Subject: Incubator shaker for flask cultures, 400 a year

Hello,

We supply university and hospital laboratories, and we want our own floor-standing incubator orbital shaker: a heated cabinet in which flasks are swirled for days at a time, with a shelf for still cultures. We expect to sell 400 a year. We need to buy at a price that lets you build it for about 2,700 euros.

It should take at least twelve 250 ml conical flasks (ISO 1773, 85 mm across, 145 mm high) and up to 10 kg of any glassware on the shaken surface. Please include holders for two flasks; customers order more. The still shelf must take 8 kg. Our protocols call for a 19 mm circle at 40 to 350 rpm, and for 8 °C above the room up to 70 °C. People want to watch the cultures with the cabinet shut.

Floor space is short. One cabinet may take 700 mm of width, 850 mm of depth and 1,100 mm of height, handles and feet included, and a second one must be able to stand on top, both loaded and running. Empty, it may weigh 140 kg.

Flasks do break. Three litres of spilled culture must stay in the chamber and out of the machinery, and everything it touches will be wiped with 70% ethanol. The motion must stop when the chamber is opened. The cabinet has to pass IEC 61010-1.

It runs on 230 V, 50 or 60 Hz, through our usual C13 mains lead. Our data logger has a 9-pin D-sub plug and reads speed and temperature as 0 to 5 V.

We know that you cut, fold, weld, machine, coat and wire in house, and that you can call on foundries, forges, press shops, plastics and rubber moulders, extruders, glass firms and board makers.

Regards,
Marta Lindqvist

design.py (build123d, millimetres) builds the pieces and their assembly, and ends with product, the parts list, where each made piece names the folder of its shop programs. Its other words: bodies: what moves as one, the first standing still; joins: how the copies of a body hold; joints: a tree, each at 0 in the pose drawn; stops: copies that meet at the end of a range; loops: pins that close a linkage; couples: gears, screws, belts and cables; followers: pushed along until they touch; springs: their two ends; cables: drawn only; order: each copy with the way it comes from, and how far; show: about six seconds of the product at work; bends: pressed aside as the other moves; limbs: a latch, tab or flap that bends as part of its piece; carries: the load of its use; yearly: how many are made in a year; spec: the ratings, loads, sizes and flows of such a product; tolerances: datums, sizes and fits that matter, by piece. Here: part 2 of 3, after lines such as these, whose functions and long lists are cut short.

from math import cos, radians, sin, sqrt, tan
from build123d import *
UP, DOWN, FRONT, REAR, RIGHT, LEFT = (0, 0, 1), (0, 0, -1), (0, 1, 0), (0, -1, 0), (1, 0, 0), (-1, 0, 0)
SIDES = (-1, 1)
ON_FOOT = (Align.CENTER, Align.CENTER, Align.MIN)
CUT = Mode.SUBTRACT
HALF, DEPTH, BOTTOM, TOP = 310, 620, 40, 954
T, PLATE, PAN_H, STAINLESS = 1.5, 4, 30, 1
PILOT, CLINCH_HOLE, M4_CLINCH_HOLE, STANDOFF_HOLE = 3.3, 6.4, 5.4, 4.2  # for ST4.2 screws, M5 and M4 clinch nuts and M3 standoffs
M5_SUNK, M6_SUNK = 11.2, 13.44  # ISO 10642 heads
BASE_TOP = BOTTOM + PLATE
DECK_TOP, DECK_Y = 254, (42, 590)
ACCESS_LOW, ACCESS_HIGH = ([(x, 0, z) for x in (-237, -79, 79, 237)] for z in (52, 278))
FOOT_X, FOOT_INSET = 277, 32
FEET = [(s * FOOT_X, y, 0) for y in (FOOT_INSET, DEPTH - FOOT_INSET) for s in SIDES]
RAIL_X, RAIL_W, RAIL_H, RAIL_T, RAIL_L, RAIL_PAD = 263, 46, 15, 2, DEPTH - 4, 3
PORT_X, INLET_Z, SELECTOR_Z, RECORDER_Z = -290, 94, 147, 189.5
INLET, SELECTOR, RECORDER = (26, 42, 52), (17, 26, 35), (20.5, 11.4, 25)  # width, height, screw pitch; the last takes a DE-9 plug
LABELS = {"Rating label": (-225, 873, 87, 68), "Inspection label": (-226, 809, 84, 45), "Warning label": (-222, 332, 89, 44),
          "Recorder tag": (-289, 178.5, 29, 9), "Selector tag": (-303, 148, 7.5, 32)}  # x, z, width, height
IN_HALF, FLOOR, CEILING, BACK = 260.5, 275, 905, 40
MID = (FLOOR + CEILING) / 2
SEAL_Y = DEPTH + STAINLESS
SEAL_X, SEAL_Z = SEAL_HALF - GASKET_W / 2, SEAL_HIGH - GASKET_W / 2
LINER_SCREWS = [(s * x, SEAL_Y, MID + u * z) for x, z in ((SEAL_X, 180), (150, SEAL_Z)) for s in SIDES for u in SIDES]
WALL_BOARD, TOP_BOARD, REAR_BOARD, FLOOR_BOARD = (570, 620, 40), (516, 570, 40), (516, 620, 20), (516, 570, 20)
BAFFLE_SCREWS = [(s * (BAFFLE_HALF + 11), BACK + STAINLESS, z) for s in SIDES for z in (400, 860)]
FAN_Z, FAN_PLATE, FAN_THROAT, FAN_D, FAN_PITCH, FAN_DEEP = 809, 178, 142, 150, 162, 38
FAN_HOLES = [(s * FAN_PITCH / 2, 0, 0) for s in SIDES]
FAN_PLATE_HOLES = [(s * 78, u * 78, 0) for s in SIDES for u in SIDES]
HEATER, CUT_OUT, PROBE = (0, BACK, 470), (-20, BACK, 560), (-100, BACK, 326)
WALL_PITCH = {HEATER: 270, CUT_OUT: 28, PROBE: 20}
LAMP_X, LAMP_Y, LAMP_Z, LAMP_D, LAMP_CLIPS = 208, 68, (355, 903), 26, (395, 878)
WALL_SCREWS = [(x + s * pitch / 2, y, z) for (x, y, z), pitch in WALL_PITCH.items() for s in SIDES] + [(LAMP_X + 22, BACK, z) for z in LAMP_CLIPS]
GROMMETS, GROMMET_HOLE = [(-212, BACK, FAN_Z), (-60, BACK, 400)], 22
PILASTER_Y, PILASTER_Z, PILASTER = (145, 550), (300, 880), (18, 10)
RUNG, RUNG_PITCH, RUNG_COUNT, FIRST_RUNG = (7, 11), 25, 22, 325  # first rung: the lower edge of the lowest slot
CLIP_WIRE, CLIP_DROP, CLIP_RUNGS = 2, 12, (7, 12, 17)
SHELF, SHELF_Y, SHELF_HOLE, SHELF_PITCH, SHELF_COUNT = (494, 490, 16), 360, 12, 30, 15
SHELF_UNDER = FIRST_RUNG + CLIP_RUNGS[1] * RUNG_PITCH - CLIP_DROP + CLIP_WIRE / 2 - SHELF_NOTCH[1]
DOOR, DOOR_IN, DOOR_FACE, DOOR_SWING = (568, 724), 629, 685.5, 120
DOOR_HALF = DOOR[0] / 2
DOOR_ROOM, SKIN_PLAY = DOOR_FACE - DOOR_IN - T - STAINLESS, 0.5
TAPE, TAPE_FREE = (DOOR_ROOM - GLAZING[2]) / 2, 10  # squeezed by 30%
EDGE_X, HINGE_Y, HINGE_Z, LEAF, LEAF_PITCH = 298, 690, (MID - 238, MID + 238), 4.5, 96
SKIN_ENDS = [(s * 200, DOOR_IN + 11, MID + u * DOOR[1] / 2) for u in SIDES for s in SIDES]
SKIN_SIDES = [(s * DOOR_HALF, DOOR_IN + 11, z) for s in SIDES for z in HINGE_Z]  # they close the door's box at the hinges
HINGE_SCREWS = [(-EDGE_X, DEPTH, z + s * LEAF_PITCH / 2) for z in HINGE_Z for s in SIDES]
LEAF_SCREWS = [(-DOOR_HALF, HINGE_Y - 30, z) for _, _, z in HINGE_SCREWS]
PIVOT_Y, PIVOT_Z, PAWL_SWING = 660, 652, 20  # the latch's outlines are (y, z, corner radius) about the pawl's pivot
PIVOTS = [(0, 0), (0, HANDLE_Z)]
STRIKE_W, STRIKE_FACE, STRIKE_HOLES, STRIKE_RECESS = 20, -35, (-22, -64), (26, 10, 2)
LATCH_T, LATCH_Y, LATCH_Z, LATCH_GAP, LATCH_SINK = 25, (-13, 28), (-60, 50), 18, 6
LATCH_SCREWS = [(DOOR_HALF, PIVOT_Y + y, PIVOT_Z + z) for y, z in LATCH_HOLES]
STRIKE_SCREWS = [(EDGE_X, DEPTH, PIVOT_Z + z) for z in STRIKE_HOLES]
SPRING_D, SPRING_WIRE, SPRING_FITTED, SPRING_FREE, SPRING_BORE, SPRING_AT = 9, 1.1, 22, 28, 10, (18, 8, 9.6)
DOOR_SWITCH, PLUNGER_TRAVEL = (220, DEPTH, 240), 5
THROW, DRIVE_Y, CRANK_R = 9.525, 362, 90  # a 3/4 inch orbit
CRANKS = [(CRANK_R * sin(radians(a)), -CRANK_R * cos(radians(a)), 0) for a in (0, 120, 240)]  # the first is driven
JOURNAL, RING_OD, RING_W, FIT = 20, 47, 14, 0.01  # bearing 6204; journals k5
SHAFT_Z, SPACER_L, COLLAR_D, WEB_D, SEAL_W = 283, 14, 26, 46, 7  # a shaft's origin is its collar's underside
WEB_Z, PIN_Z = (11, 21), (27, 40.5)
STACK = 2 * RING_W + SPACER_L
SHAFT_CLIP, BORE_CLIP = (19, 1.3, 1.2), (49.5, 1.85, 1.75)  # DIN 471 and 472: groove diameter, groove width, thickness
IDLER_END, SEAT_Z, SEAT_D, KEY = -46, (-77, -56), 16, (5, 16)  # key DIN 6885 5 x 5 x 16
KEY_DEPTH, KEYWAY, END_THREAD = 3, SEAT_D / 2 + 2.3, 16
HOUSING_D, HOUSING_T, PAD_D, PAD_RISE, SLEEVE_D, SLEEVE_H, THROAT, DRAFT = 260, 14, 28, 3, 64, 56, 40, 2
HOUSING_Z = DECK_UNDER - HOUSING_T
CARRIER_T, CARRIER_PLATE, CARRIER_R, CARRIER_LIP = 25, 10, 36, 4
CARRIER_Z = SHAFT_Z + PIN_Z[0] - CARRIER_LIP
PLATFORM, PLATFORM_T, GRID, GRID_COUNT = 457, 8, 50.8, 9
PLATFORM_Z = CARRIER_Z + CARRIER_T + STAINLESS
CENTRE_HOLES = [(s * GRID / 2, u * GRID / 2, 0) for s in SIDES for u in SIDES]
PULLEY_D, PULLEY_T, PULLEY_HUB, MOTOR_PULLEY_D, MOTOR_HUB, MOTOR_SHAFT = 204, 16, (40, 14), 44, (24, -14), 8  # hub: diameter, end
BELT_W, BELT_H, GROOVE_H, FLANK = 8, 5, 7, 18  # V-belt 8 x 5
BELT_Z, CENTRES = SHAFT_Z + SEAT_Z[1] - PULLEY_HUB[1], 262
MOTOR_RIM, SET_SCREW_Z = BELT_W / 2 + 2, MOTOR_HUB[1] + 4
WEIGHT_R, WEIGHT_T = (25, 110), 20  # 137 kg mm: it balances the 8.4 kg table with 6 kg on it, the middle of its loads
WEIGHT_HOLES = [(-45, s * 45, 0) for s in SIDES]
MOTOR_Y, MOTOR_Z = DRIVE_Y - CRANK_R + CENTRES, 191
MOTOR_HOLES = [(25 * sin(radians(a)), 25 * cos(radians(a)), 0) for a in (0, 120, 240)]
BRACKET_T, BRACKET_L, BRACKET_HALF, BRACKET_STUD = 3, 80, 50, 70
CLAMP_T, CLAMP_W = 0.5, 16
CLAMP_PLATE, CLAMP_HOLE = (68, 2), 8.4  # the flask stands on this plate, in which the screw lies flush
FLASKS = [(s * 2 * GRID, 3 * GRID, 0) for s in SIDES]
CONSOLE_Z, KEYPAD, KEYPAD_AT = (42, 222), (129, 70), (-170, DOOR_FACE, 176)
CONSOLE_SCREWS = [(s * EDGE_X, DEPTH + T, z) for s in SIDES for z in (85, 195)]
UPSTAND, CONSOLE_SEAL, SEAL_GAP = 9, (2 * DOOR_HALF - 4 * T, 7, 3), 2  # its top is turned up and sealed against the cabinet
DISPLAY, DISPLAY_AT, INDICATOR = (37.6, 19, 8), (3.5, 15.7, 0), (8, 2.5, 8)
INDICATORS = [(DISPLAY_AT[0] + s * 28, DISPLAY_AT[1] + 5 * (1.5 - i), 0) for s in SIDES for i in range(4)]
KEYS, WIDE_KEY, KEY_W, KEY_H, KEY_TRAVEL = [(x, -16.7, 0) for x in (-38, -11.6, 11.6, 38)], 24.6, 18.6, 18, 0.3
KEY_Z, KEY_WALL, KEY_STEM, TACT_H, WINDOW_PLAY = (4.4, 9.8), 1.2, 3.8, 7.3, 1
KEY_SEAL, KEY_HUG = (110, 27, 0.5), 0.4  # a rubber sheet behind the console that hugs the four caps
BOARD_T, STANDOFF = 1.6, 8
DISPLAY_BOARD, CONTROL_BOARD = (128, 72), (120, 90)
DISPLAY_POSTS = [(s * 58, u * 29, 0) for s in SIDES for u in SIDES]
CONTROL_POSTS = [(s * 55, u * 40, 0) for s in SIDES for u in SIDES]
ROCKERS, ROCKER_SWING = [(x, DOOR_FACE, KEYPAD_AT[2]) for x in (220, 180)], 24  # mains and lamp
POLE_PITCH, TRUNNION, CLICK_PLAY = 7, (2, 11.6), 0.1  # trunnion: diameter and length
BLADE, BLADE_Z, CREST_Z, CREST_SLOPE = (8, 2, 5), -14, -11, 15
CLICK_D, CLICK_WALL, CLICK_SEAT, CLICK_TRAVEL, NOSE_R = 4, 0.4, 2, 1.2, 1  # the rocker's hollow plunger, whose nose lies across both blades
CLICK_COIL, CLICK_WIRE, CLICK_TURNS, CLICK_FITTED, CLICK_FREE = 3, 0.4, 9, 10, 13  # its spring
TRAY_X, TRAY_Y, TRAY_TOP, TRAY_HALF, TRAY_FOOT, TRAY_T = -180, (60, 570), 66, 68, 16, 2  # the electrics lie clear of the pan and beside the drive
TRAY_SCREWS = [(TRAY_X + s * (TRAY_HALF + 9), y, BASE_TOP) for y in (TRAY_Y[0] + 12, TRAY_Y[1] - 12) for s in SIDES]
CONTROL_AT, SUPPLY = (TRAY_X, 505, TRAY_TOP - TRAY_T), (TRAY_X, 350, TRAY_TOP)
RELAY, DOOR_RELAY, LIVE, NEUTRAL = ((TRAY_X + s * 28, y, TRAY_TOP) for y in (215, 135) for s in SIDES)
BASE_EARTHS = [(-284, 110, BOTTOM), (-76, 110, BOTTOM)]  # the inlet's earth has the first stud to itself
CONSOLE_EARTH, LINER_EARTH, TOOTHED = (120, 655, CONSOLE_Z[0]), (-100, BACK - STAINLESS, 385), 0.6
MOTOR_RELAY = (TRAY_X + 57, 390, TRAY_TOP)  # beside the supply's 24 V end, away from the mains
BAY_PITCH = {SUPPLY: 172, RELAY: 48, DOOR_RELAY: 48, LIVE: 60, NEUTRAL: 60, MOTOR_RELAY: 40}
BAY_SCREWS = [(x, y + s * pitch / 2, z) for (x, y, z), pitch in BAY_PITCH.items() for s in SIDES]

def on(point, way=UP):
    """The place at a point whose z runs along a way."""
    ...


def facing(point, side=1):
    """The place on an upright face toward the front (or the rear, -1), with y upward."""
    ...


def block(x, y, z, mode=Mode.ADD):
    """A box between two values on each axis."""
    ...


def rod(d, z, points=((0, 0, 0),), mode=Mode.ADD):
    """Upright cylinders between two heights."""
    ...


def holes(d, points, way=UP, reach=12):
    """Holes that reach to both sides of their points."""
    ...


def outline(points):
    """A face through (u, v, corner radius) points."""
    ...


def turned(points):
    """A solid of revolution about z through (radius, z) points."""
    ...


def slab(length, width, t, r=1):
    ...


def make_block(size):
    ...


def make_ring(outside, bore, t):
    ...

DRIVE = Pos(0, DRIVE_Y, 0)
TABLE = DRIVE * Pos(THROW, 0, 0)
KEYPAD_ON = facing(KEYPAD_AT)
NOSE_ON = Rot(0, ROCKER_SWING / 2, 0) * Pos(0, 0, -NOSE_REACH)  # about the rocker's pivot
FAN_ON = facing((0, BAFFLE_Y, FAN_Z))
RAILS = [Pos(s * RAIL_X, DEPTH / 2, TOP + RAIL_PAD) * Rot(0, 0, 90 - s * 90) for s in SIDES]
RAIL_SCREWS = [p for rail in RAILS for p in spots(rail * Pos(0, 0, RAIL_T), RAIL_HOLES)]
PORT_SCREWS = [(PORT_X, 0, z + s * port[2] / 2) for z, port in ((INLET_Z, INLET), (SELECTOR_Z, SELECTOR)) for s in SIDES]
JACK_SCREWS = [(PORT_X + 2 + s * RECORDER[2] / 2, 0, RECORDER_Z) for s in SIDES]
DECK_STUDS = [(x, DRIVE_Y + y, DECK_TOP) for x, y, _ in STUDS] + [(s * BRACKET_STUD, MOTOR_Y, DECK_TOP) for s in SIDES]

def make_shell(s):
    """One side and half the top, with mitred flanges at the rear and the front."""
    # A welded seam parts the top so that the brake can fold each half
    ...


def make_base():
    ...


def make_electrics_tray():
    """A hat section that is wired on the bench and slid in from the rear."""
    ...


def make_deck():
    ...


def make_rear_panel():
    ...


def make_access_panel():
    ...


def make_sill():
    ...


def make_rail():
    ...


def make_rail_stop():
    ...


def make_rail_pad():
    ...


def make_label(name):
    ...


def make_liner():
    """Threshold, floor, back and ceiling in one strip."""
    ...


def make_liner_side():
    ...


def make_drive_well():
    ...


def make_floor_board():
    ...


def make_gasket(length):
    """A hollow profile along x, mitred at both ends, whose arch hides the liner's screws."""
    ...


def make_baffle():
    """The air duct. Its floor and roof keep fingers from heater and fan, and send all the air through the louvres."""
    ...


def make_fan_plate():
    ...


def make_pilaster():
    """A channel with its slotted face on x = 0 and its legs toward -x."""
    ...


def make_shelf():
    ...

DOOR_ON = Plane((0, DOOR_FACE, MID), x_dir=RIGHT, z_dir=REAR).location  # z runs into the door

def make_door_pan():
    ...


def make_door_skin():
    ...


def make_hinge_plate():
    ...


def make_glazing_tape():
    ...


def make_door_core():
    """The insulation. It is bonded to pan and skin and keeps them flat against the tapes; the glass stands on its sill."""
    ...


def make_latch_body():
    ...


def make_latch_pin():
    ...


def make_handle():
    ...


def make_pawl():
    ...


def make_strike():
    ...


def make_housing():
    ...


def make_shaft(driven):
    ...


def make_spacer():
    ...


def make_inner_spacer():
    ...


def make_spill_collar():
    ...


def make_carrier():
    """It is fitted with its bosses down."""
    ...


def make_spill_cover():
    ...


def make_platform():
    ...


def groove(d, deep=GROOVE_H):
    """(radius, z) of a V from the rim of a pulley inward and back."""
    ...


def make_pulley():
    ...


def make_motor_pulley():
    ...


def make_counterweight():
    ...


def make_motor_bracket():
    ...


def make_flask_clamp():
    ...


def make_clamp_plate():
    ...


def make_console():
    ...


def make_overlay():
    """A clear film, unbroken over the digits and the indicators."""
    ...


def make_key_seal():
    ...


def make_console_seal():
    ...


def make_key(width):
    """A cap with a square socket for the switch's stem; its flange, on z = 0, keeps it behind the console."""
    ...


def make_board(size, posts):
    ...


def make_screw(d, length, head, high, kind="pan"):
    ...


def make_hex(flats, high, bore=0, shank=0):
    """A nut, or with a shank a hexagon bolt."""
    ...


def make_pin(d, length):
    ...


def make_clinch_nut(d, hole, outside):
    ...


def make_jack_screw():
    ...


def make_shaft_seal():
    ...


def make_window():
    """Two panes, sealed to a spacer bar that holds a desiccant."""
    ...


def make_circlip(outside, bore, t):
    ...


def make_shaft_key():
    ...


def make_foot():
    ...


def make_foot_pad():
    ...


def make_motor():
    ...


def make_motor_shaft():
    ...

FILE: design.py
def make_belt():
    """Round the large pulley at the origin and the motor pulley on +y."""
    big, small = PULLEY_D / 2, MOTOR_PULLEY_D / 2
    v = (big - small) / CENTRES
    u = sqrt(1 - v * v)
    with BuildPart() as part:
        with BuildLine() as path:
            ThreePointArc((-big * u, big * v), (0, -big), (big * u, big * v))
            Line((big * u, big * v), (small * u, CENTRES + small * v))
            ThreePointArc((small * u, CENTRES + small * v), (0, CENTRES + small), (-small * u, CENTRES + small * v))
            Line((-small * u, CENTRES + small * v), (-big * u, big * v))
        with BuildSketch(Plane((0, 0, 0), x_dir=(-u, v, 0), z_dir=(v, u, 0))):
            Polygon(*groove(PULLEY_D, BELT_H), align=None)
        sweep(path=path.wire())
    return part.part


def make_flask():
    with BuildPart() as part:
        with BuildSketch(Plane.XZ):
            add(outline([(0, 1, 0), (16, 1, 20), (24, 0, 20), (46.8, 0, 14), (17, 110, 20), (17, 145, 0), (15.4, 145, 0), (15.4, 109.8, 21.6),
                         (44.7, 1.6, 12.4), (24.1, 1.6, 18.4), (16.1, 2.6, 21.6), (0, 2.6, 0)]))
        revolve(axis=Axis.Z)
    return part.part


def make_hinge_base():
    """The leaf on the cabinet, about the hinge's axis. The web between its arms stops the door."""
    with BuildPart() as part:
        foot = DEPTH - HINGE_Y
        block((-9, 9), (foot, foot + LEAF), (-62, 62))
        block((-9, 9), (foot, 0), (-30, 30))
        rod(18, (-30, 30))
        block((-9, 0), (-17, 9), (-14.1, 14.1), CUT)
        block((0, 9), (-9.5, 9), (-14.1, 14.1), CUT)
        rod(8.1, (-26, 26), mode=CUT)
        with Locations(*[on((0, foot + LEAF, s * LEAF_PITCH / 2), FRONT) for s in SIDES]):
            CounterSinkHole(2.75, M5_SUNK / 2, LEAF, 90)
    return part.part


def make_hinge_leaf():
    with BuildPart() as part:
        x = EDGE_X - DOOR_HALF
        block((x - LEAF, x), (-42, 0), (-58, 58))
        block((0, x), (-9, 9), (-14, 14))
        rod(18, (-14, 14))
        rod(8, (-26, 26))
        with Locations(Rot(0, 0, -DOOR_SWING)):
            block((-5, 0), (-14, 0), (-14, 14))
        with Locations(*[on((x - LEAF, -30, s * LEAF_PITCH / 2), LEFT) for s in SIDES]):
            CounterSinkHole(2.75, M5_SUNK / 2, LEAF, 90)
    return part.part


def make_fan_frame():
    with BuildPart() as part:
        rod(FAN_D, (-FAN_DEEP, 0))
        block((-FAN_PITCH / 2 - 5, FAN_PITCH / 2 + 5), (-12, 12), (-12, 0))
        rod(FAN_THROAT, (-FAN_DEEP, 0), mode=CUT)
        with PolarLocations(0, 2, 45, 180):
            block((-FAN_THROAT / 2 - 1, FAN_THROAT / 2 + 1), (-4, 4), (-FAN_DEEP, 4 - FAN_DEEP))
        rod(52, (-FAN_DEEP, 10 - FAN_DEEP))
        rod(8.1, (4 - FAN_DEEP, 0), mode=CUT)
        holes(4, FAN_HOLES)
    return part.part


def make_impeller():
    with BuildPart() as part:
        rod(52, (11 - FAN_DEEP, -3))
        rod(8, (4 - FAN_DEEP, -3))
        with PolarLocations(45, 5), Locations(Location((0, 0, -15), (30, 0, 0))):
            Box(45, 36, 1.2)
    return part.part


def make_fan_guard():
    with BuildPart() as part:
        for i in range(7):
            with Locations((0, 0, 3.3)):
                Torus(FAN_THROAT / 2 - 7.5 * i, 0.8)
        for angle in (0, 75, 105, 180, 255, 285):
            with Locations(Rot(0, 0, angle)):
                block((18, FAN_THROAT / 2 + (2 if angle % 180 else 7)), (-0.8, 0.8), (0, 3))
        rod(42, (2.5, 4))
        rod(9, (0, 1.6), FAN_HOLES)
        rod(8.4, (1.6, 4), FAN_HOLES, CUT)
        holes(4.5, FAN_HOLES)
    return part.part


def wall_foot(unit, width):
    """The strap by which a unit is screwed to the chamber's back."""
    half = WALL_PITCH[unit] / 2
    block((-half - 6, half + 6), (-width / 2, width / 2), (0, STAINLESS))
    holes(4.5, [(s * half, 0, 0) for s in SIDES])


def make_heater():
    """A hairpin tube through 0.17 square metres of fins, on two legs."""
    with BuildPart() as part:
        with BuildLine():
            FilletPolyline((128, -17, 30), (-122, -17, 30), (-122, 17, 30), (128, 17, 30), radius=16)
        with BuildSketch(Plane((128, -17, 30), z_dir=RIGHT)):
            Circle(5)
        sweep()
        with GridLocations(200, 0, 2, 1):
            block((-1, 1), (-25, 25), (0, 38))
        with GridLocations(5, 0, 39, 1):
            block((-0.3, 0.3), (-35, 35), (14, 46))
        wall_foot(HEATER, 20)
    return part.part


def make_cut_out():
    with BuildPart() as part:
        wall_foot(CUT_OUT, 12)
        rod(16, (0, 12))
        block((-3, 3), (-14, 14), (11, 12))
    return part.part


def make_probe():
    with BuildPart() as part:
        wall_foot(PROBE, 12)
        rod(9, (0, 16))
        rod(4, (0, 55))
    return part.part


def make_lamp():
    r, length = LAMP_D / 2, LAMP_Z[1] - LAMP_Z[0]
    return turned([(0, 0), (r + 2, 0), (r + 2, 30), (r, 30), (r, length - 18), (r + 2, length - 18), (r + 2, length), (0, length)])


def make_lamp_clip():
    with BuildPart() as part:
        foot = BACK - LAMP_Y
        rod(LAMP_D + 3, (-6, 6))
        block((-1, 1), (foot, 0), (-6, 6))
        block((0, 28), (foot, foot + STAINLESS), (-6, 6))
        rod(LAMP_D, (-6, 6), mode=CUT)
        block((-12, 12), (0, 20), (-6, 6), CUT)
        holes(4.5, [(22, foot, 0)], FRONT)
    return part.part


def make_grommet(bore):
    r = GROMMET_HOLE / 2
    return turned([(bore / 2, -4), (r, -4), (r + 2, -STAINLESS), (r, -STAINLESS), (r, 0), (r + 4, 0), (r + 4, 8), (r, 24), (bore / 2, 24)])


def make_shelf_clip():
    """A wire loop whose two ends hook over the lower edge of a pilaster's slot."""
    r = CLIP_WIRE / 2
    half = [(-3.4, 2.2, -5), (-3.4, 2.2, 1.6), (r, 2.2, 1.6), (r, 2.2, -CLIP_DROP), (7, 2.2, -CLIP_DROP), (22, 20, -CLIP_DROP)]
    with BuildPart() as part:
        with BuildLine():
            FilletPolyline(*half, *[(x, -y, z) for x, y, z in half[::-1]], radius=2)
        with BuildSketch(Plane.XY.offset(half[0][2])):
            with Locations(half[0][:2]):
                Circle(r)
        sweep()
    return part.part


def make_port(size, deep):
    """A panel unit with a flange behind the sheet, tapped above and below its face."""
    with BuildPart() as part:
        width, height, pitch = size
        block((0.2 - width / 2, width / 2 - 0.2), (0.2 - height / 2, height / 2 - 0.2), (-deep, 0.5))
        block((-width / 2, width / 2), (-pitch / 2 - 4.5, pitch / 2 + 4.5), (-T - 4, -T))
        holes(3, [(0, s * pitch / 2, 0) for s in SIDES])
    return part.part


def make_inlet():
    """IEC 60320 C14 with a fuse drawer above it."""
    with BuildPart() as part:
        add(make_port(INLET, 30))
        with BuildSketch(Plane.XY.offset(0.5)):
            Polygon((-12, 2), (-12, -10), (-7.5, -15), (7.5, -15), (12, -10), (12, 2), align=None)
        extrude(amount=-17, mode=CUT)
        for x, y, tip in ((-7, -4.5, -5), (7, -4.5, -5), (0, -8.5, -2)):
            block((x - 1, x + 1), (y - 2, y + 2), (-36, tip))
        block((-11.5, 11.5), (5, 19), (-24, 0.5), CUT)
    return part.part


def make_fuse_drawer():
    with BuildPart() as part:
        block((-11.5, 11.5), (5, 19), (-24, 1))
        block((-6, 6), (3, 6), (0.5, 2.5))
    return part.part


def make_selector():
    with BuildPart() as part:
        add(make_port(SELECTOR, 18))
        block((-4, 4), (-6.5, 6.5), (-6, 0.5), CUT)
    return part.part


def make_slider():
    with BuildPart() as part:
        block((-4, 4), (-2.5, 6.5), (-6, 2))
        block((-4, 4), (3, 4), (1.2, 2), CUT)
    return part.part


def make_recorder_socket():
    """D-subminiature, 9 sockets."""
    with BuildPart() as part:
        block((-15.4, 15.4), (-6.2, 6.2), (-T - 4, -T))
        with BuildSketch(Plane.XY.offset(-12)):
            add(outline([(-7.3, -4, 2), (7.3, -4, 2), (8.6, 4, 2), (-8.6, 4, 2)]))
        extrude(amount=16.5)
        rod(1.1, (0, 4.5), [(2.77 * (i - (n - 1) / 2), y, 0) for n, y in ((5, 1.42), (4, -1.42)) for i in range(n)], CUT)
        holes(3, [(s * RECORDER[2] / 2, 0, 0) for s in SIDES])
    return part.part


def make_switch_body():
    """A snap-in case with two poles."""
    with BuildPart() as part:
        block((-9.5, 9.5), (-6.35, 6.35), (-18, 0))
        block((-10.5, 10.5), (-7.5, 7.5), (0, 2))
        with BuildSketch(Plane.XZ):
            Polygon((-9.5, -8), (9.5, -8), (10.1, -T), (-10.1, -T), align=None)
        extrude(amount=3, both=True)
        block((-8.5, 8.5), (-5, 5), (-12, 2), CUT)
        with GridLocations(10, POLE_PITCH, 2, 2):
            block((-0.4, 0.4), (-2.4, 2.4), (-24, -18))
    return part.part


def make_rocker_case():
    with BuildPart() as part:
        add(make_switch_body())
        holes(TRUNNION[0] + CLICK_PLAY, [(0, 0, 0)], FRONT, TRUNNION[1] / 2 + CLICK_PLAY)
        with Locations((0, 0, BLADE_Z)), GridLocations(0, POLE_PITCH, 1, 2):
            Box(*BLADE, align=ON_FOOT, mode=CUT)
    return part.part


def make_rocker():
    with BuildPart() as part:
        with BuildSketch(Plane.XZ):
            Circle(8.4)
            Polygon((-9, 9), (-9, 6), (0, 3.5), (9, 2), (9, 9), align=None, mode=CUT)
        extrude(amount=4.95, both=True)
        Cylinder(TRUNNION[0] / 2, TRUNNION[1], rotation=(90, 0, 0))
        with Locations(NOSE_ON):
            Cylinder((CLICK_D + CLICK_PLAY) / 2, CLICK_SEAT + CLICK_FITTED, align=ON_FOOT, mode=CUT)
    return part.part


def make_rocker_plunger():
    with BuildPart() as part:
        top = CLICK_SEAT + CLICK_FITTED - CLICK_TRAVEL
        rod(CLICK_D, (0, top))
        rod(CLICK_D - 2 * CLICK_WALL, (CLICK_SEAT, top), mode=CUT)
        Cylinder(NOSE_R, POLE_PITCH + BLADE[1], rotation=(90, 0, 0))
    return part.part


def make_contact_blade():
    """The plunger clicks over its crest, and its raised ends stop the rocker."""
    with BuildPart() as part:
        end, top = BLADE[0] / 2, BLADE_Z + BLADE[2]
        stop = NOSE_R - NOSE_ON.position.X
        half = [(end, BLADE_Z), (end, top), (stop, top), (stop, CREST_Z - stop * tan(radians(CREST_SLOPE)))]
        with BuildSketch(Plane.XZ):
            Polygon(*half, (0, CREST_Z), *[(-x, z) for x, z in half[::-1]], align=None)
        extrude(amount=BLADE[1] / 2, both=True)
    return part.part


def make_plunger():
    with BuildPart() as part:
        block((-8.45, 8.45), (-4.95, 4.95), (-10, DOOR_IN - DEPTH))
    return part.part


def make_tact_switch():
    with BuildPart() as part:
        Box(12, 12, 3.6, align=ON_FOOT)
        rod(7.1, (1, 3.6), mode=CUT)
    return part.part


def make_tact_stem():
    with BuildPart() as part:
        rod(7, (1 + KEY_TRAVEL, 4.3))
        with Locations((0, 0, 4)):
            add(slab(KEY_STEM, KEY_STEM, TACT_H - 4, 0.5))
        fillet(part.edges().group_by(Axis.Z)[-1], 0.3)
    return part.part


def make_display():
    """Three seven-segment digits, 14.2 high."""
    with BuildPart() as part:
        Box(*DISPLAY, align=ON_FOOT)
        with BuildSketch(Plane.XY.offset(DISPLAY[2])):
            with GridLocations(12.6, 0, 3, 1):
                with Locations(*[(0.14 * y, y) for y in (-6.5, 0, 6.5)]):
                    Rectangle(5, 1.2)
                with Locations(*[(0.14 * y + s * 3.4, y) for y in (-3.25, 3.25) for s in SIDES]):
                    Rectangle(1.2, 5.2, rotation=-8)
                with Locations((4.8, -6.5)):
                    Circle(0.7)
        extrude(amount=-0.3, mode=CUT)
    return part.part


def make_indicator():
    with BuildPart() as part:
        with BuildSketch():
            SlotOverall(*INDICATOR[:2])
        extrude(amount=INDICATOR[2])
    return part.part


def make_bay_unit(unit, width, high):
    """A closed unit on a foot plate, for two screws into the tray."""
    with BuildPart() as part:
        half = BAY_PITCH[unit] / 2
        block((-width / 2, width / 2), (-half - 5, half + 5), (0, 3))
        block((-width / 2, width / 2), (6 - half, half - 6), (0, high))
        holes(4.5, [(0, s * half, 0) for s in SIDES])
    return part.part


def lifted(points, way, by):
    """Places that lie so far from the points along a way, and point along it."""
    return [on(p, way) * Pos(0, 0, by) for p in points]


SHAFTS = [DRIVE * Pos(x, y, SHAFT_Z) for x, y, _ in CRANKS]
PINS = [shaft * Pos(THROW, 0, PIN_Z[0]) for shaft in SHAFTS]
BEARINGS = [shaft * Pos(0, 0, z) for z in (-STACK, -RING_W) for shaft in SHAFTS] + PINS
PULLEY_ON = DRIVE * Pos(0, -CRANK_R, BELT_Z)
MOTOR_ON = Pos(0, MOTOR_Y, MOTOR_Z)
PLATFORM_TOP = TABLE * Pos(0, 0, PLATFORM_Z + PLATFORM_T)
CLAMPS = [PLATFORM_TOP * Pos(p) for p in FLASKS]
LATCH_ON = Plane((DOOR_HALF, PIVOT_Y, PIVOT_Z), x_dir=FRONT, z_dir=RIGHT).location
PILASTERS = [Pos(s * (IN_HALF - PILASTER[1]), y, 0) * Rot(0, 0, 90 + s * 90) for s in SIDES for y in PILASTER_Y]
BOARD_ON = KEYPAD_ON * Pos(0, 0, -STANDOFF)  # the display board's upper face
CONTROL_ON = Pos(CONTROL_AT) * Pos(0, 0, STANDOFF)
STUD_SEATS = lifted(DECK_STUDS[:4], DOWN, PLATE + HOUSING_T) + lifted(DECK_STUDS[4:], DOWN, PLATE + BRACKET_T)
SKIN_SCREWS = [on(p, (0, 0, p[2] - MID)) for p in SKIN_ENDS] + [on(p, (p[0], 0, 0)) for p in SKIN_SIDES]
HINGE_PLATES = [Plane((x, y, z), x_dir=across, z_dir=inward).location for x, y, across, inward in
                ((-EDGE_X, DEPTH - T, RIGHT, REAR), (T - DOOR_HALF, LEAF_SCREWS[0][1], FRONT, RIGHT)) for z in HINGE_Z]
BOARD_SCREWS = [BOARD_ON * on((x, y, -BOARD_T), DOWN) for x, y, _ in DISPLAY_POSTS] + [CONTROL_ON * Pos(x, y, BOARD_T) for x, y, _ in CONTROL_POSTS]
EARTH_STUDS = [*map(Pos, BASE_EARTHS), Pos(CONSOLE_EARTH), facing(LINER_EARTH)]
EARTH_TAGS = [stud * Pos(0, 0, t) for stud, t in zip(EARTH_STUDS, (PLATE, PLATE, T, STAINLESS))]
SKIN_NUTS = [p * Rot(180, 0, 0) * Pos(0, 0, T + SKIN_PLAY + STAINLESS) for p in SKIN_SCREWS]
LINER_NUTS = [on((x, BACK - STAINLESS, z), REAR) for x, _, z in BAFFLE_SCREWS + WALL_SCREWS]
LATCH_PINS = [LATCH_ON * Pos(p) for p in PIVOTS]
SPRING_FOOT = (DOOR_HALF + SPRING_AT[2], PIVOT_Y + SPRING_AT[0], PIVOT_Z + SPRING_AT[1])
NOSES = [facing(p) * NOSE_ON for p in ROCKERS]

if __name__ == "__main__":
    rail, rail_pad, rail_stop, foot, foot_pad = make_rail(), make_rail_pad(), make_rail_stop(), make_foot(), make_foot_pad()
    liner_side, wall_board, pilaster, shelf_clip = make_liner_side(), make_block(WALL_BOARD), make_pilaster(), make_shelf_clip()
    upright, across, lamp_clip = make_gasket(2 * SEAL_Z), make_gasket(2 * SEAL_X), make_lamp_clip()
    latch_pin, tape, hinge_base, hinge_leaf, hinge_plate = make_latch_pin(), make_glazing_tape(), make_hinge_base(), make_hinge_leaf(), make_hinge_plate()
    idler, spacer, collar, clamp, flask = make_shaft(False), make_spacer(), make_spill_collar(), make_flask_clamp(), make_flask()
    inner_spacer, shaft_seal, clamp_plate = make_inner_spacer(), make_shaft_seal(), make_clamp_plate()
    inner_ring, outer_ring = make_ring(28.6, JOURNAL, RING_W), make_ring(RING_OD, 29.2, RING_W)
    shaft_clip, bore_clip = make_circlip(23.6, SHAFT_CLIP[0], SHAFT_CLIP[2]), make_circlip(BORE_CLIP[0], 42, BORE_CLIP[2])
    rocker_case, rocker, tact, stem, indicator = make_rocker_case(), make_rocker(), make_tact_switch(), make_tact_stem(), make_indicator()
    rocker_plunger, blade, rocker_spring = make_rocker_plunger(), make_contact_blade(), make_ring(CLICK_COIL, CLICK_COIL - 2 * CLICK_WIRE, CLICK_FITTED)
    wide_key, arrow_key, terminal = make_key(WIDE_KEY), make_key(KEY_W), make_bay_unit(LIVE, 20, 18)
    sheet_screw, rail_screw, panel_screw = make_screw(4.2, 9.5, 8, 3.5), make_screw(4.2, 13, 8, 3.5), make_screw(5, 10, 9.5, 3.7)
    m3_screw, board_screw, m4_screw = make_screw(3, 8, 5.6, 2.4), make_screw(3, 6, 5.6, 2.4), make_screw(4, 10, 8, 3.1)
    hinge_screw, platform_screw, clamp_screw = make_screw(5, 12, M5_SUNK, 3.1, "sunk"), make_screw(6, 20, M6_SUNK, 3.72, "sunk"), make_screw(5, 10, M5_SUNK, 3.1, "sunk")
    latch_screw, motor_screw, weight_screw = make_screw(5, 25, 8.5, 5, "cap"), make_screw(5, 10, 8.5, 5, "cap"), make_screw(8, 35, 13, 8, "cap")
    clinch_nut, m4_nut, pin_screw = make_clinch_nut(5, CLINCH_HOLE, 8.7), make_clinch_nut(4, M4_CLINCH_HOLE, 7.9), make_screw(6, 16, 10.5, 3.3)
    standoff, jack_screw, short_screw = make_ring(STANDOFF_HOLE, 3, STANDOFF), make_jack_screw(), make_screw(4, 8, 8, 3.1)
    weld_nut, locknut, stud, stud_nut = make_hex(19, 10, 12), make_hex(18, 6, 12), make_screw(8, 30, 16, 2, "cap"), make_hex(13, 9.2, 8)
    washer_8, toothed_washer, end_washer = make_ring(16, 8.4, 1.6), make_ring(10, 5.3, TOOTHED), make_ring(24, 6.6, 2)
    under = Rot(180, 0, 0)

    assembly = Compound(children=[
        Location() * make_base(),  # Base-1
        Location() * make_shell(-1),  # Left shell-1
        Location() * make_shell(1),  # Right shell-1
        Location() * make_deck(),  # Deck-1
        Location() * make_rear_panel(),  # Rear panel-1
        Location() * make_sill(),  # Sill-1
        Location() * make_access_panel(),  # Access panel-1
        *[p * panel_screw for p in lifted(ACCESS_LOW + ACCESS_HIGH, REAR, TOOTHED)],  # Panel screw
        *[p * clinch_nut for p in lifted(ACCESS_HIGH, FRONT, 2 * T) + lifted(STRIKE_SCREWS, REAR, T)],  # Clinch nut
        *[p * weld_nut for p in lifted(FEET, UP, BASE_TOP)],  # Weld nut
        *[p * locknut for p in lifted(FEET, UP, BOTTOM - 6)],  # Locknut
        *[Pos(p) * foot for p in FEET],  # Foot
        *[Pos(p) * foot_pad for p in FEET],  # Foot pad
        *[p * rail for p in RAILS],  # Rail
        *[p * rail_pad for p in RAILS],  # Rail pad
        *[p * Pos(FOOT_X - RAIL_X, s * (DEPTH / 2 - FOOT_INSET), RAIL_T) * rail_stop for p in RAILS for s in SIDES],  # Rail stop
        *[Pos(p) * rail_screw for p in RAIL_SCREWS],  # Rail screw

        facing((LABELS["Rating label"][0], T, LABELS["Rating label"][1]), -1) * make_label("Rating label"),  # Rating label-1
        facing((LABELS["Inspection label"][0], T, LABELS["Inspection label"][1]), -1) * make_label("Inspection label"),  # Inspection label-1
        facing((LABELS["Warning label"][0], T, LABELS["Warning label"][1]), -1) * make_label("Warning label"),  # Warning label-1
        facing((LABELS["Recorder tag"][0], 0, LABELS["Recorder tag"][1]), -1) * make_label("Recorder tag"),  # Recorder tag-1
        facing((LABELS["Selector tag"][0], 0, LABELS["Selector tag"][1]), -1) * make_label("Selector tag"),  # Selector tag-1
        facing((PORT_X, 0, INLET_Z), -1) * make_inlet(),  # Mains inlet-1
        facing((PORT_X, 0, INLET_Z), -1) * make_fuse_drawer(),  # Fuse drawer-1
        facing((PORT_X, 0, SELECTOR_Z), -1) * make_selector(),  # Selector-1
        facing((PORT_X, 0, SELECTOR_Z), -1) * make_slider(),  # Selector slider-1
        facing((PORT_X + 2, 0, RECORDER_Z), -1) * make_recorder_socket(),  # Recorder socket-1
        *[on(p, REAR) * m3_screw for p in PORT_SCREWS],  # Port screw
        *[on(p, REAR) * jack_screw for p in JACK_SCREWS],  # Jack screw

        *[on((s * (HALF - T), DEPTH / 2, MID), (-s, 0, 0)) * Rot(0, 0, 90) * wall_board for s in SIDES],  # Wall board
        Pos(0, DEPTH / 2, TOP - T) * under * make_block(TOP_BOARD),  # Top board-1
        facing((0, 2 * T, MID + 8)) * make_block(REAR_BOARD),  # Rear board-1
        Pos(0, 0, DECK_TOP) * make_floor_board(),  # Floor board-1
        Location() * make_liner(),  # Liner-1
        *[Pos(0, 0, MID) * Rot(0, a, 0) * liner_side for a in (180, 0)],  # Liner side
        DRIVE * Pos(0, 0, FLOOR) * make_drive_well(),  # Drive well-1
        *[p * m4_nut for p in LINER_NUTS + [FAN_ON * on((x, y, -STAINLESS), DOWN) for x, y, _ in FAN_PLATE_HOLES] + SKIN_NUTS],  # Sheet nut
        *[on(p, FRONT) * sheet_screw for p in LINER_SCREWS],  # Liner screw
        *[facing((s * SEAL_X, SEAL_Y, MID)) * Rot(0, 0, -s * 90) * upright for s in SIDES],  # Gasket upright
        *[facing((0, SEAL_Y, MID + s * SEAL_Z)) * Rot(0, 0, 90 + s * 90) * across for s in SIDES],  # Gasket rail
        *[p * pilaster for p in PILASTERS],  # Pilaster
        *[p * Pos(0, 0, FIRST_RUNG + i * RUNG_PITCH) * shelf_clip for i in CLIP_RUNGS for p in PILASTERS],  # Shelf clip
        Pos(0, SHELF_Y, SHELF_UNDER + SHELF[2]) * under * make_shelf(),  # Shelf-1
        Location() * make_baffle(),  # Baffle-1
        *[on(p, FRONT) * short_screw for p in BAFFLE_SCREWS],  # Baffle screw
        FAN_ON * make_fan_plate(),  # Fan plate-1
        FAN_ON * make_fan_frame(),  # Fan-1
        FAN_ON * make_impeller(),  # Impeller-1
        FAN_ON * Pos(0, 0, STAINLESS) * make_fan_guard(),  # Fan guard-1
        *[FAN_ON * Pos(x, y, STAINLESS + 1.6) * m4_screw for x, y, _ in FAN_HOLES],  # Fan screw
        *[FAN_ON * Pos(x, y, STAINLESS) * short_screw for x, y, _ in FAN_PLATE_HOLES],  # Fan plate screw
        facing(HEATER) * make_heater(),  # Heater-1
        facing(CUT_OUT) * make_cut_out(),  # Cut-out-1
        facing(PROBE) * make_probe(),  # Probe-1
        Pos(LAMP_X, LAMP_Y, LAMP_Z[0]) * make_lamp(),  # Lamp-1
        *[Pos(LAMP_X, LAMP_Y, z) * lamp_clip for z in LAMP_CLIPS],  # Lamp clip
        *[p * short_screw for p in lifted(WALL_SCREWS, FRONT, STAINLESS)],  # Wall screw
        facing(GROMMETS[0]) * make_grommet(4),  # Probe grommet-1
        facing(GROMMETS[1]) * make_grommet(13),  # Grommet-1

        DRIVE * Pos(0, 0, HOUSING_Z) * make_housing(),  # Bearing housing-1
        *[Pos(p) * stud for p in DECK_STUDS],  # Weld stud
        *[p * washer_8 for p in STUD_SEATS],  # Stud washer
        *[p * Pos(0, 0, 1.6) * stud_nut for p in STUD_SEATS],  # Stud nut
        SHAFTS[0] * make_shaft(True),  # Drive shaft-1
        *[p * idler for p in SHAFTS[1:]],  # Idler shaft
        *[p * inner_ring for p in BEARINGS],  # Inner ring
        *[p * outer_ring for p in BEARINGS],  # Outer ring
        *[p * Pos(0, 0, RING_W - STACK) * spacer for p in SHAFTS],  # Bearing spacer
        *[p * Pos(0, 0, RING_W - STACK) * inner_spacer for p in SHAFTS],  # Inner spacer
        *[p * Pos(0, 0, HOUSING_Z + SLEEVE_H - SEAL_W - SHAFT_Z) * shaft_seal for p in SHAFTS],  # Shaft seal
        *[p * Pos(0, 0, -STACK) * under * shaft_clip for p in SHAFTS],  # Shaft circlip
        *[p * bore_clip for p in SHAFTS + [p * under for p in PINS]],  # Bore circlip
        *[DRIVE * Pos(x, y, FLOOR) * collar for x, y, _ in CRANKS],  # Spill collar
        TABLE * Pos(0, 0, CARRIER_Z + CARRIER_T) * Rot(0, 180, 0) * make_carrier(),  # Carrier-1
        *[p * Pos(0, 0, RING_W + 2) * pin_screw for p in PINS],  # Pin screw
        TABLE * Pos(0, 0, PLATFORM_Z) * under * make_spill_cover(),  # Spill cover-1
        TABLE * Pos(0, 0, PLATFORM_Z) * make_platform(),  # Platform-1
        *[PLATFORM_TOP * Pos(p) * platform_screw for p in CENTRE_HOLES],  # Platform screw
        *[p * clamp for p in CLAMPS],  # Flask clamp
        *[p * Pos(0, 0, CLAMP_T) * clamp_plate for p in CLAMPS],  # Clamp plate
        *[p * Pos(0, 0, CLAMP_T + CLAMP_PLATE[1]) * clamp_screw for p in CLAMPS],  # Clamp screw
        *[p * Pos(0, 0, CLAMP_T + CLAMP_PLATE[1]) * flask for p in CLAMPS],  # Flask
        PULLEY_ON * make_pulley(),  # Pulley-1
        SHAFTS[0] * Pos(SEAT_D / 2 - KEY_DEPTH, 0, sum(SEAT_Z) / 2) * make_shaft_key(),  # Shaft key-1
        *[p * end_washer for p in [PULLEY_ON * Pos(0, 0, -PULLEY_T / 2) * under] + [pin * Pos(0, 0, RING_W) for pin in PINS]],  # End washer
        PULLEY_ON * Pos(0, 0, -PULLEY_T / 2 - 2) * under * make_screw(6, 16, 10, 6, "cap"),  # End screw-1
        PULLEY_ON * Pos(0, 0, -PULLEY_T / 2 - WEIGHT_T) * make_counterweight(),  # Counterweight-1
        *[PULLEY_ON * Pos(x, y, -PULLEY_T / 2 - WEIGHT_T) * under * weight_screw for x, y, _ in WEIGHT_HOLES],  # Weight screw
        PULLEY_ON * make_belt(),  # Belt-1
        MOTOR_ON * make_motor_bracket(),  # Motor bracket-1
        MOTOR_ON * make_motor(),  # Motor-1
        MOTOR_ON * make_motor_shaft(),  # Motor shaft-1
        *[MOTOR_ON * Pos(x, y, BRACKET_T) * motor_screw for x, y, _ in MOTOR_HOLES],  # Motor screw
        Pos(0, MOTOR_Y, BELT_Z) * make_motor_pulley(),  # Motor pulley-1
        on((MOTOR_SHAFT / 2 + 7.5, MOTOR_Y, BELT_Z + SET_SCREW_Z), RIGHT) * make_screw(4, 8, 4, 0, "plain"),  # Set screw-1

        Location() * make_door_pan(),  # Door pan-1
        Location() * make_door_skin(),  # Door skin-1
        *[DOOR_ON * Pos(0, 0, T + z) * tape for z in (0, DOOR_ROOM - TAPE_FREE)],  # Glazing tape
        DOOR_ON * Pos(0, 0, T + TAPE) * make_window(),  # Window-1
        DOOR_ON * Pos(0, 0, T) * make_door_core(),  # Door core-1
        *[p * short_screw for p in SKIN_SCREWS],  # Skin screw
        *[p * clinch_nut for p in lifted(LATCH_SCREWS, LEFT, T)],  # Door nut
        *[p * hinge_plate for p in HINGE_PLATES],  # Hinge plate
        *[Pos(-EDGE_X, HINGE_Y, z) * hinge_base for z in HINGE_Z],  # Hinge base
        *[Pos(-EDGE_X, HINGE_Y, z) * hinge_leaf for z in HINGE_Z],  # Hinge leaf
        *[p * hinge_screw for p in lifted(HINGE_SCREWS, FRONT, LEAF)],  # Hinge screw
        *[p * hinge_screw for p in lifted(LEAF_SCREWS, LEFT, LEAF)],  # Leaf screw
        LATCH_ON * make_latch_body(),  # Latch body-1
        LATCH_PINS[0] * Pos(0, 0, 1.7) * make_pawl(),  # Pawl-1
        LATCH_PINS[1] * Pos(0, 0, 1.7) * make_handle(),  # Handle-1
        *[p * latch_pin for p in LATCH_PINS],  # Latch pin
        *[p * washer_8 for p in LATCH_PINS],  # Latch washer
        Pos(SPRING_FOOT) * make_ring(SPRING_D, SPRING_D - 2 * SPRING_WIRE, SPRING_FITTED),  # Latch spring-1
        *[p * latch_screw for p in lifted(LATCH_SCREWS, RIGHT, LATCH_T - LATCH_SINK)],  # Latch screw
        LATCH_ON * Pos(0, 0, EDGE_X - DOOR_HALF - STRIKE_W / 2) * make_strike(),  # Strike-1
        *[p * hinge_screw for p in lifted(STRIKE_SCREWS, FRONT, PIVOT_Y + STRIKE_FACE - DEPTH)],  # Strike screw
        facing(DOOR_SWITCH) * make_switch_body(),  # Door switch-1
        facing(DOOR_SWITCH) * make_plunger(),  # Door switch plunger-1

        Location() * make_console(),  # Console-1
        *[on(p, FRONT) * sheet_screw for p in CONSOLE_SCREWS],  # Console screw
        facing((0, DEPTH + SEAL_GAP, CONSOLE_Z[1] + UPSTAND - CONSOLE_SEAL[1] / 2), -1) * make_console_seal(),  # Console seal-1
        KEYPAD_ON * make_overlay(),  # Overlay-1
        KEYPAD_ON * Pos(0, 0, -T - KEY_SEAL[2]) * make_key_seal(),  # Key seal-1
        *[p * standoff for p in [KEYPAD_ON * Pos(q) * under for q in DISPLAY_POSTS] + [Pos(CONTROL_AT) * Pos(q) for q in CONTROL_POSTS]],  # Standoff
        BOARD_ON * Pos(0, 0, -BOARD_T) * make_board(DISPLAY_BOARD, DISPLAY_POSTS),  # Display board-1
        BOARD_ON * Pos(DISPLAY_AT) * make_display(),  # Display-1
        *[BOARD_ON * Pos(p) * indicator for p in INDICATORS],  # Indicator
        *[BOARD_ON * Pos(p) * tact for p in KEYS],  # Key switch
        *[BOARD_ON * Pos(p) * stem for p in KEYS],  # Key stem
        *[BOARD_ON * Pos(x, y, KEY_Z[0]) * wide_key for x, y, _ in KEYS[::3]],  # Wide key
        *[BOARD_ON * Pos(x, y, KEY_Z[0]) * arrow_key for x, y, _ in KEYS[1:3]],  # Arrow key
        *[facing(p) * rocker_case for p in ROCKERS],  # Rocker switch
        *[facing(p) * rocker for p in ROCKERS],  # Rocker
        *[p * rocker_plunger for p in NOSES],  # Rocker plunger
        *[p * Pos(0, 0, CLICK_SEAT) * rocker_spring for p in NOSES],  # Rocker spring
        *[facing(p) * Pos(0, s * POLE_PITCH / 2, 0) * blade for p in ROCKERS for s in SIDES],  # Contact blade
        Location() * make_electrics_tray(),  # Electrics tray-1
        *[p * short_screw for p in lifted(TRAY_SCREWS, UP, TRAY_T)],  # Tray screw
        CONTROL_ON * make_board(CONTROL_BOARD, CONTROL_POSTS),  # Control board-1
        *[p * board_screw for p in BOARD_SCREWS],  # Board screw
        Pos(SUPPLY) * make_bay_unit(SUPPLY, 97, 30),  # Power supply-1
        Pos(RELAY) * make_bay_unit(RELAY, 45, 24),  # Relay-1
        Pos(DOOR_RELAY) * make_bay_unit(DOOR_RELAY, 35, 32),  # Door relay-1
        Pos(MOTOR_RELAY) * make_bay_unit(MOTOR_RELAY, 14, 28),  # Motor relay-1
        *[Pos(p) * terminal for p in (LIVE, NEUTRAL)],  # Terminal block
        *[p * short_screw for p in lifted(BAY_SCREWS, UP, 3)],  # Bay screw
        *[p * make_pin(5, 15) for p in EARTH_STUDS],  # Earth stud
        *[p * make_ring(10, 5.3, 1) for p in EARTH_TAGS],  # Earth tag
        *[p * toothed_washer for p in [tag * Pos(0, 0, 1) for tag in EARTH_TAGS] + lifted(ACCESS_LOW + ACCESS_HIGH, REAR, 0)],  # Toothed washer
        *[p * Pos(0, 0, 1 + TOOTHED) * make_hex(8, 4.7, 5) for p in EARTH_TAGS],  # Earth nut
    ])


def made(name, material, finish, **more):
    return {name: {"folder": name.lower().replace(" ", "_"), "material": material, "finish": finish, **more}}


def bought(names, kind, finish=None, **more):
    return {name: {"bought": kind, **({"finish": finish} if finish else {}), **more} for name in names.split(", ")}


def threads(d, pitch, points, z, male=False):
    return [{"male": male, "d": d, "pitch": pitch, "from": [x, y, z[0]], "to": [x, y, z[1]]} for x, y, _ in points]


def copies(name, *numbers):
    """Copies 1 to n of a piece, or from one number to another."""
    return [f"{name}-{i}" for i in range(numbers[0] if len(numbers) > 1 else 1, numbers[-1] + 1)]


def joined(names, others, how):
    """Each copy with one other, or pair by pair."""
    return [[a, others if isinstance(others, str) else others[i % len(others)], how] for i, a in enumerate(names)]


def put(names, way=None, travel=30, *then, **more):
    """A step of assembly: from a way, or by further straight moves, outward from the place."""
    step = {"put": [names] if isinstance(names, str) else names, **more}
    if then:
        return {**step, "path": [[travel * c for c in way], *then]}
    return {**step, "from": way, "travel": travel} if way else step


def lead(colour, start, *more, d=2.5, sheath="plastic"):
    """A wire between two (point, way out) terminals, through any points between them."""
    *via, end = more
    points = [start[0], *via, end[0]]
    ways = [start[1], *[tuple((Vector(b) - Vector(a)).normalized()) for a, b in zip(points, points[2:])], tuple(-c for c in end[1])]
    return {"d": d, "finish": f"{colour} {sheath}", "through": [["frame", p, way] for p, way in zip(points, ways)]}


def terminal_at(origin, offset, way=UP):
    return tuple(a + b for a, b in zip(origin, offset)), way


PAINT, DC01, S235, INOX, ALU = "#d9d6ce paint", "steel DC01", "mild steel S235", "stainless steel 304", "aluminium 6061-T6"
BLACK, ZINC, AXIS = "black plastic", "zinc steel", [(0, 0, 0)]
OUT_FRONT, OUT_REAR = (0, 750, 0), (0, -620, 0)
ROCKER_UNIT = f"splash-proof 2-pole rocker switch 250 V 10 A, 5 N, plunger on {CLICK_TURNS} active coils of wire {CLICK_WIRE}, free length {CLICK_FREE}"

PIECES = {
    **made("Base", S235, PAINT), **made("Deck", S235, PAINT), **made("Left shell", DC01, PAINT), **made("Right shell", DC01, PAINT),
    **made("Rear panel", DC01, PAINT), **made("Sill", DC01, PAINT), **made("Access panel", DC01, PAINT),
    **made("Rail", DC01, PAINT), **made("Rail stop", S235, PAINT), **made("Rail pad", "rubber EPDM", "black rubber"),
    **made("Rating label", "PET", "white plastic"), **made("Inspection label", "PET", "white plastic"), **made("Warning label", "PET", "#e8d23c plastic"),
    **made("Recorder tag", "PET", BLACK), **made("Selector tag", "PET", BLACK),
    **made("Wall board", "foam", "#e0cf90 plastic"), **made("Top board", "foam", "#e0cf90 plastic"),  # boards and door core are rigid PIR for 120 C
    **made("Rear board", "foam", "#e0cf90 plastic"), **made("Floor board", "foam", "#e0cf90 plastic"),
    **made("Liner", INOX, "stainless steel"), **made("Liner side", INOX, "stainless steel"), **made("Pilaster", INOX, "stainless steel"),
    **made("Shelf", INOX, "stainless steel"), **made("Baffle", INOX, "stainless steel"), **made("Fan plate", INOX, "stainless steel"),
    **made("Gasket upright", "rubber EPDM", "#c4c6d2 plastic"), **made("Gasket rail", "rubber EPDM", "#c4c6d2 plastic"),
    **made("Bearing housing", "cast iron", "dark grey paint"), **made("Drive shaft", "steel C45", ZINC), **made("Idler shaft", "steel C45", ZINC),
    **made("Bearing spacer", S235, "steel"), **made("Spill collar", "rubber EPDM", "black rubber"), **made("Carrier", "cast iron", "dark grey paint"),
    **made("Inner spacer", S235, "steel"), **made("Drive well", INOX, "stainless steel"), **made("Clamp plate", INOX, "stainless steel"),
    **made("Spill cover", INOX, "stainless steel"), **made("Platform", ALU, "#3a4058 anodised aluminium"),
    **made("Flask clamp", "stainless spring steel 301", "stainless steel", flexible=True),
    **made("Pulley", ALU, "aluminium"), **made("Motor pulley", ALU, "aluminium"), **made("Counterweight", S235, ZINC), **made("Motor bracket", S235, ZINC),
    **made("Door pan", DC01, PAINT), **made("Door skin", INOX, "stainless steel"), **made("Glazing tape", "foam", "black rubber"),  # silicone sponge
    **made("Door core", "foam", "#e0cf90 plastic"), **made("Pawl", ALU, "aluminium"), **made("Electrics tray", "galvanised steel DX51D", ZINC),
    **made("Latch body", ALU, "aluminium"), **made("Handle", ALU, "aluminium"), **made("Strike", "brass C360", "chrome"),
    **made("Latch spring", "spring steel", "steel"), **made("Latch pin", "stainless steel 303", "stainless steel"), **made("Hinge plate", S235, PAINT),
    **made("Console", DC01, "#2b2c33 paint"), **made("Overlay", "PET", "clear"),
    **made("Console seal", "foam", "black rubber"), **made("Key seal", "rubber EPDM", "black rubber"),
    **made("Wide key", "ABS", "#b9b4b2 plastic"), **made("Arrow key", "ABS", "#b9b4b2 plastic"),
    **made("Display board", "FR4", "green plastic"), **made("Control board", "FR4", "green plastic"),
    **bought("Panel screw", "ISO7045 M5x10"), **bought("Port screw", "ISO7045 M3x8"), **bought("Board screw", "ISO7045 M3x6"),
    **bought("Fan screw", "ISO7045 M4x10 with locking patch", "stainless steel"), **bought("Bay screw, Tray screw", "ISO7045 M4x8"), **bought("Rail screw", "TAPPING 4.2x13"),
    **bought("Liner screw, Console screw", "TAPPING 4.2x9.5", "stainless steel"),
    **bought("Sheet nut", "CLINCH M4", "stainless steel", material="stainless steel 420"),  # the hardened kind, which clinches in 304 sheet
    **bought("Earth stud", "STUD M5x15", "stainless steel", material="stainless steel 420"),  # hardened likewise
    **bought("Baffle screw, Fan plate screw, Wall screw, Skin screw", "ISO7045 M4x8 with locking patch", "stainless steel"),
    **bought("Hinge screw, Leaf screw, Strike screw", "ISO10642 M5x12", "stainless steel"), **bought("Latch screw", "ISO4762 M5x25", "stainless steel"),
    **bought("Platform screw", "ISO10642 M6x20 with locking patch", "stainless steel"),
    **bought("Clamp screw", "ISO10642 M5x10 with locking patch", "stainless steel"), **bought("Pin screw", "ISO7380 M6x16 with locking patch", "stainless steel"),
    **bought("Motor screw", "ISO4762 M5x10 with locking patch"), **bought("Weight screw", "ISO4762 M8x35 with locking patch"),
    **bought("End screw", "ISO4762 M6x16 with locking patch"), **bought("Set screw", "ISO4026 M4x8 with locking patch"),
    **bought("Clinch nut, Door nut", "CLINCH M5"), **bought("Standoff", "STANDOFF M3x8"), **bought("Locknut", "ISO4035 M12"),
    **bought("Stud nut", "ISO7040 M8"), **bought("Stud washer", "ISO7089 M8"), **bought("Earth nut", "ISO4032 M5"),
    **bought("Latch washer", "NYLON M8"), **bought("Inner ring, Outer ring", "BEARING 6204"),  # 6204-2RS C4, sealed, with play for two tight seats
    **bought("Earth tag", "ring terminal M5", "brass", material="brass"),
    **bought("Toothed washer", "toothed lock washer DIN 6797 M5", ZINC, material="spring steel"),
    **bought("Shaft seal", "radial shaft seal DIN 3760 26x47x7", "black rubber", material="rubber NBR"),
    **bought("Window", "sealed double-glazed unit 430x510, 4-32-4, toughened safety glass EN 12150", "clear", material="soda-lime glass", grams=4700),
    **bought("End washer", "washer 6.6 x 24 x 2", ZINC, material="steel"),
    **bought("Shaft key", "parallel key DIN 6885 5x5x16", "steel", material="steel"),
    **bought("Shaft circlip", "circlip DIN 471 20", "blackened steel", material="spring steel", flexible=True),
    **bought("Bore circlip", "circlip DIN 472 47", "blackened steel", material="spring steel", flexible=True),
    **bought("Weld nut", "weld nut DIN 929 M12", "steel", material=S235, threads=threads(12, 1.75, AXIS, (0, 10))),
    **bought("Weld stud", "projection weld bolt M8x30", "steel", material=S235, threads=threads(8, 1.25, AXIS, (-4, -30), True)),
    **bought("Jack screw", "D-sub jack screw M3 to 4-40", "nickel", material="brass", threads=threads(3, 0.5, AXIS, (0, -6), True)),
    **bought("Foot", "levelling machine foot 76 M12", ZINC, material="steel", grams=220, threads=threads(12, 1.75, AXIS, (32, 60), True)),  # screwed out to level
    **bought("Foot pad", "levelling machine foot 76 M12", "black rubber", material="rubber"),
    **bought("Hinge base, Hinge leaf", "edge-mount cabinet hinge 124 with stop", "chrome", material="zinc"),
    **bought("Shelf clip", "wire shelf clip", "stainless steel", material="stainless spring steel 301", flexible=True),
    **bought("Lamp clip", "tube clip 26", BLACK, material="PA6", flexible=True),
    **bought("Probe grommet", "sleeved grommet 22 x 4", "black rubber", material="silicone"),
    **bought("Grommet", "sleeved grommet 22 x 13", "black rubber", material="silicone"),  # sealed round its leads with silicone
    **bought("Belt", "V-belt 8 x 925", "black rubber", material="rubber"),
    **bought("Flask", "conical flask 250 ml", "clear", material="borosilicate glass", grams=110, prop=True),
    **bought("Motor", "brushless motor 24 V 100 W with driver", BLACK, grams=1500, threads=threads(5, 0.8, MOTOR_HOLES, (0, -10))),
    **bought("Motor shaft", "brushless motor 24 V 100 W with driver", "steel", material="steel"),
    **bought("Fan", "all-metal low-speed fan 172x150x38 230 V 10 W", BLACK, material="aluminium", grams=600, threads=threads(4, 0.7, FAN_HOLES, (0, -12))),
    **bought("Impeller", "all-metal low-speed fan 172x150x38 230 V 10 W", "aluminium", material="aluminium"),
    **bought("Fan guard", "wire finger guard 150", "chrome", material=INOX),
    **bought("Heater", "finned air heater 230 V 750 W", "stainless steel", material=INOX, grams=450),
    **bought("Cut-out", "thermal cut-out thermostat 95 C 230 V 10 A", "aluminium", grams=8),
    **bought("Probe", "Pt100 temperature sensor", "stainless steel", material=INOX),
    **bought("Lamp", "sealed LED tube lamp 24 V 5 W", "white plastic", material="glass", grams=200),
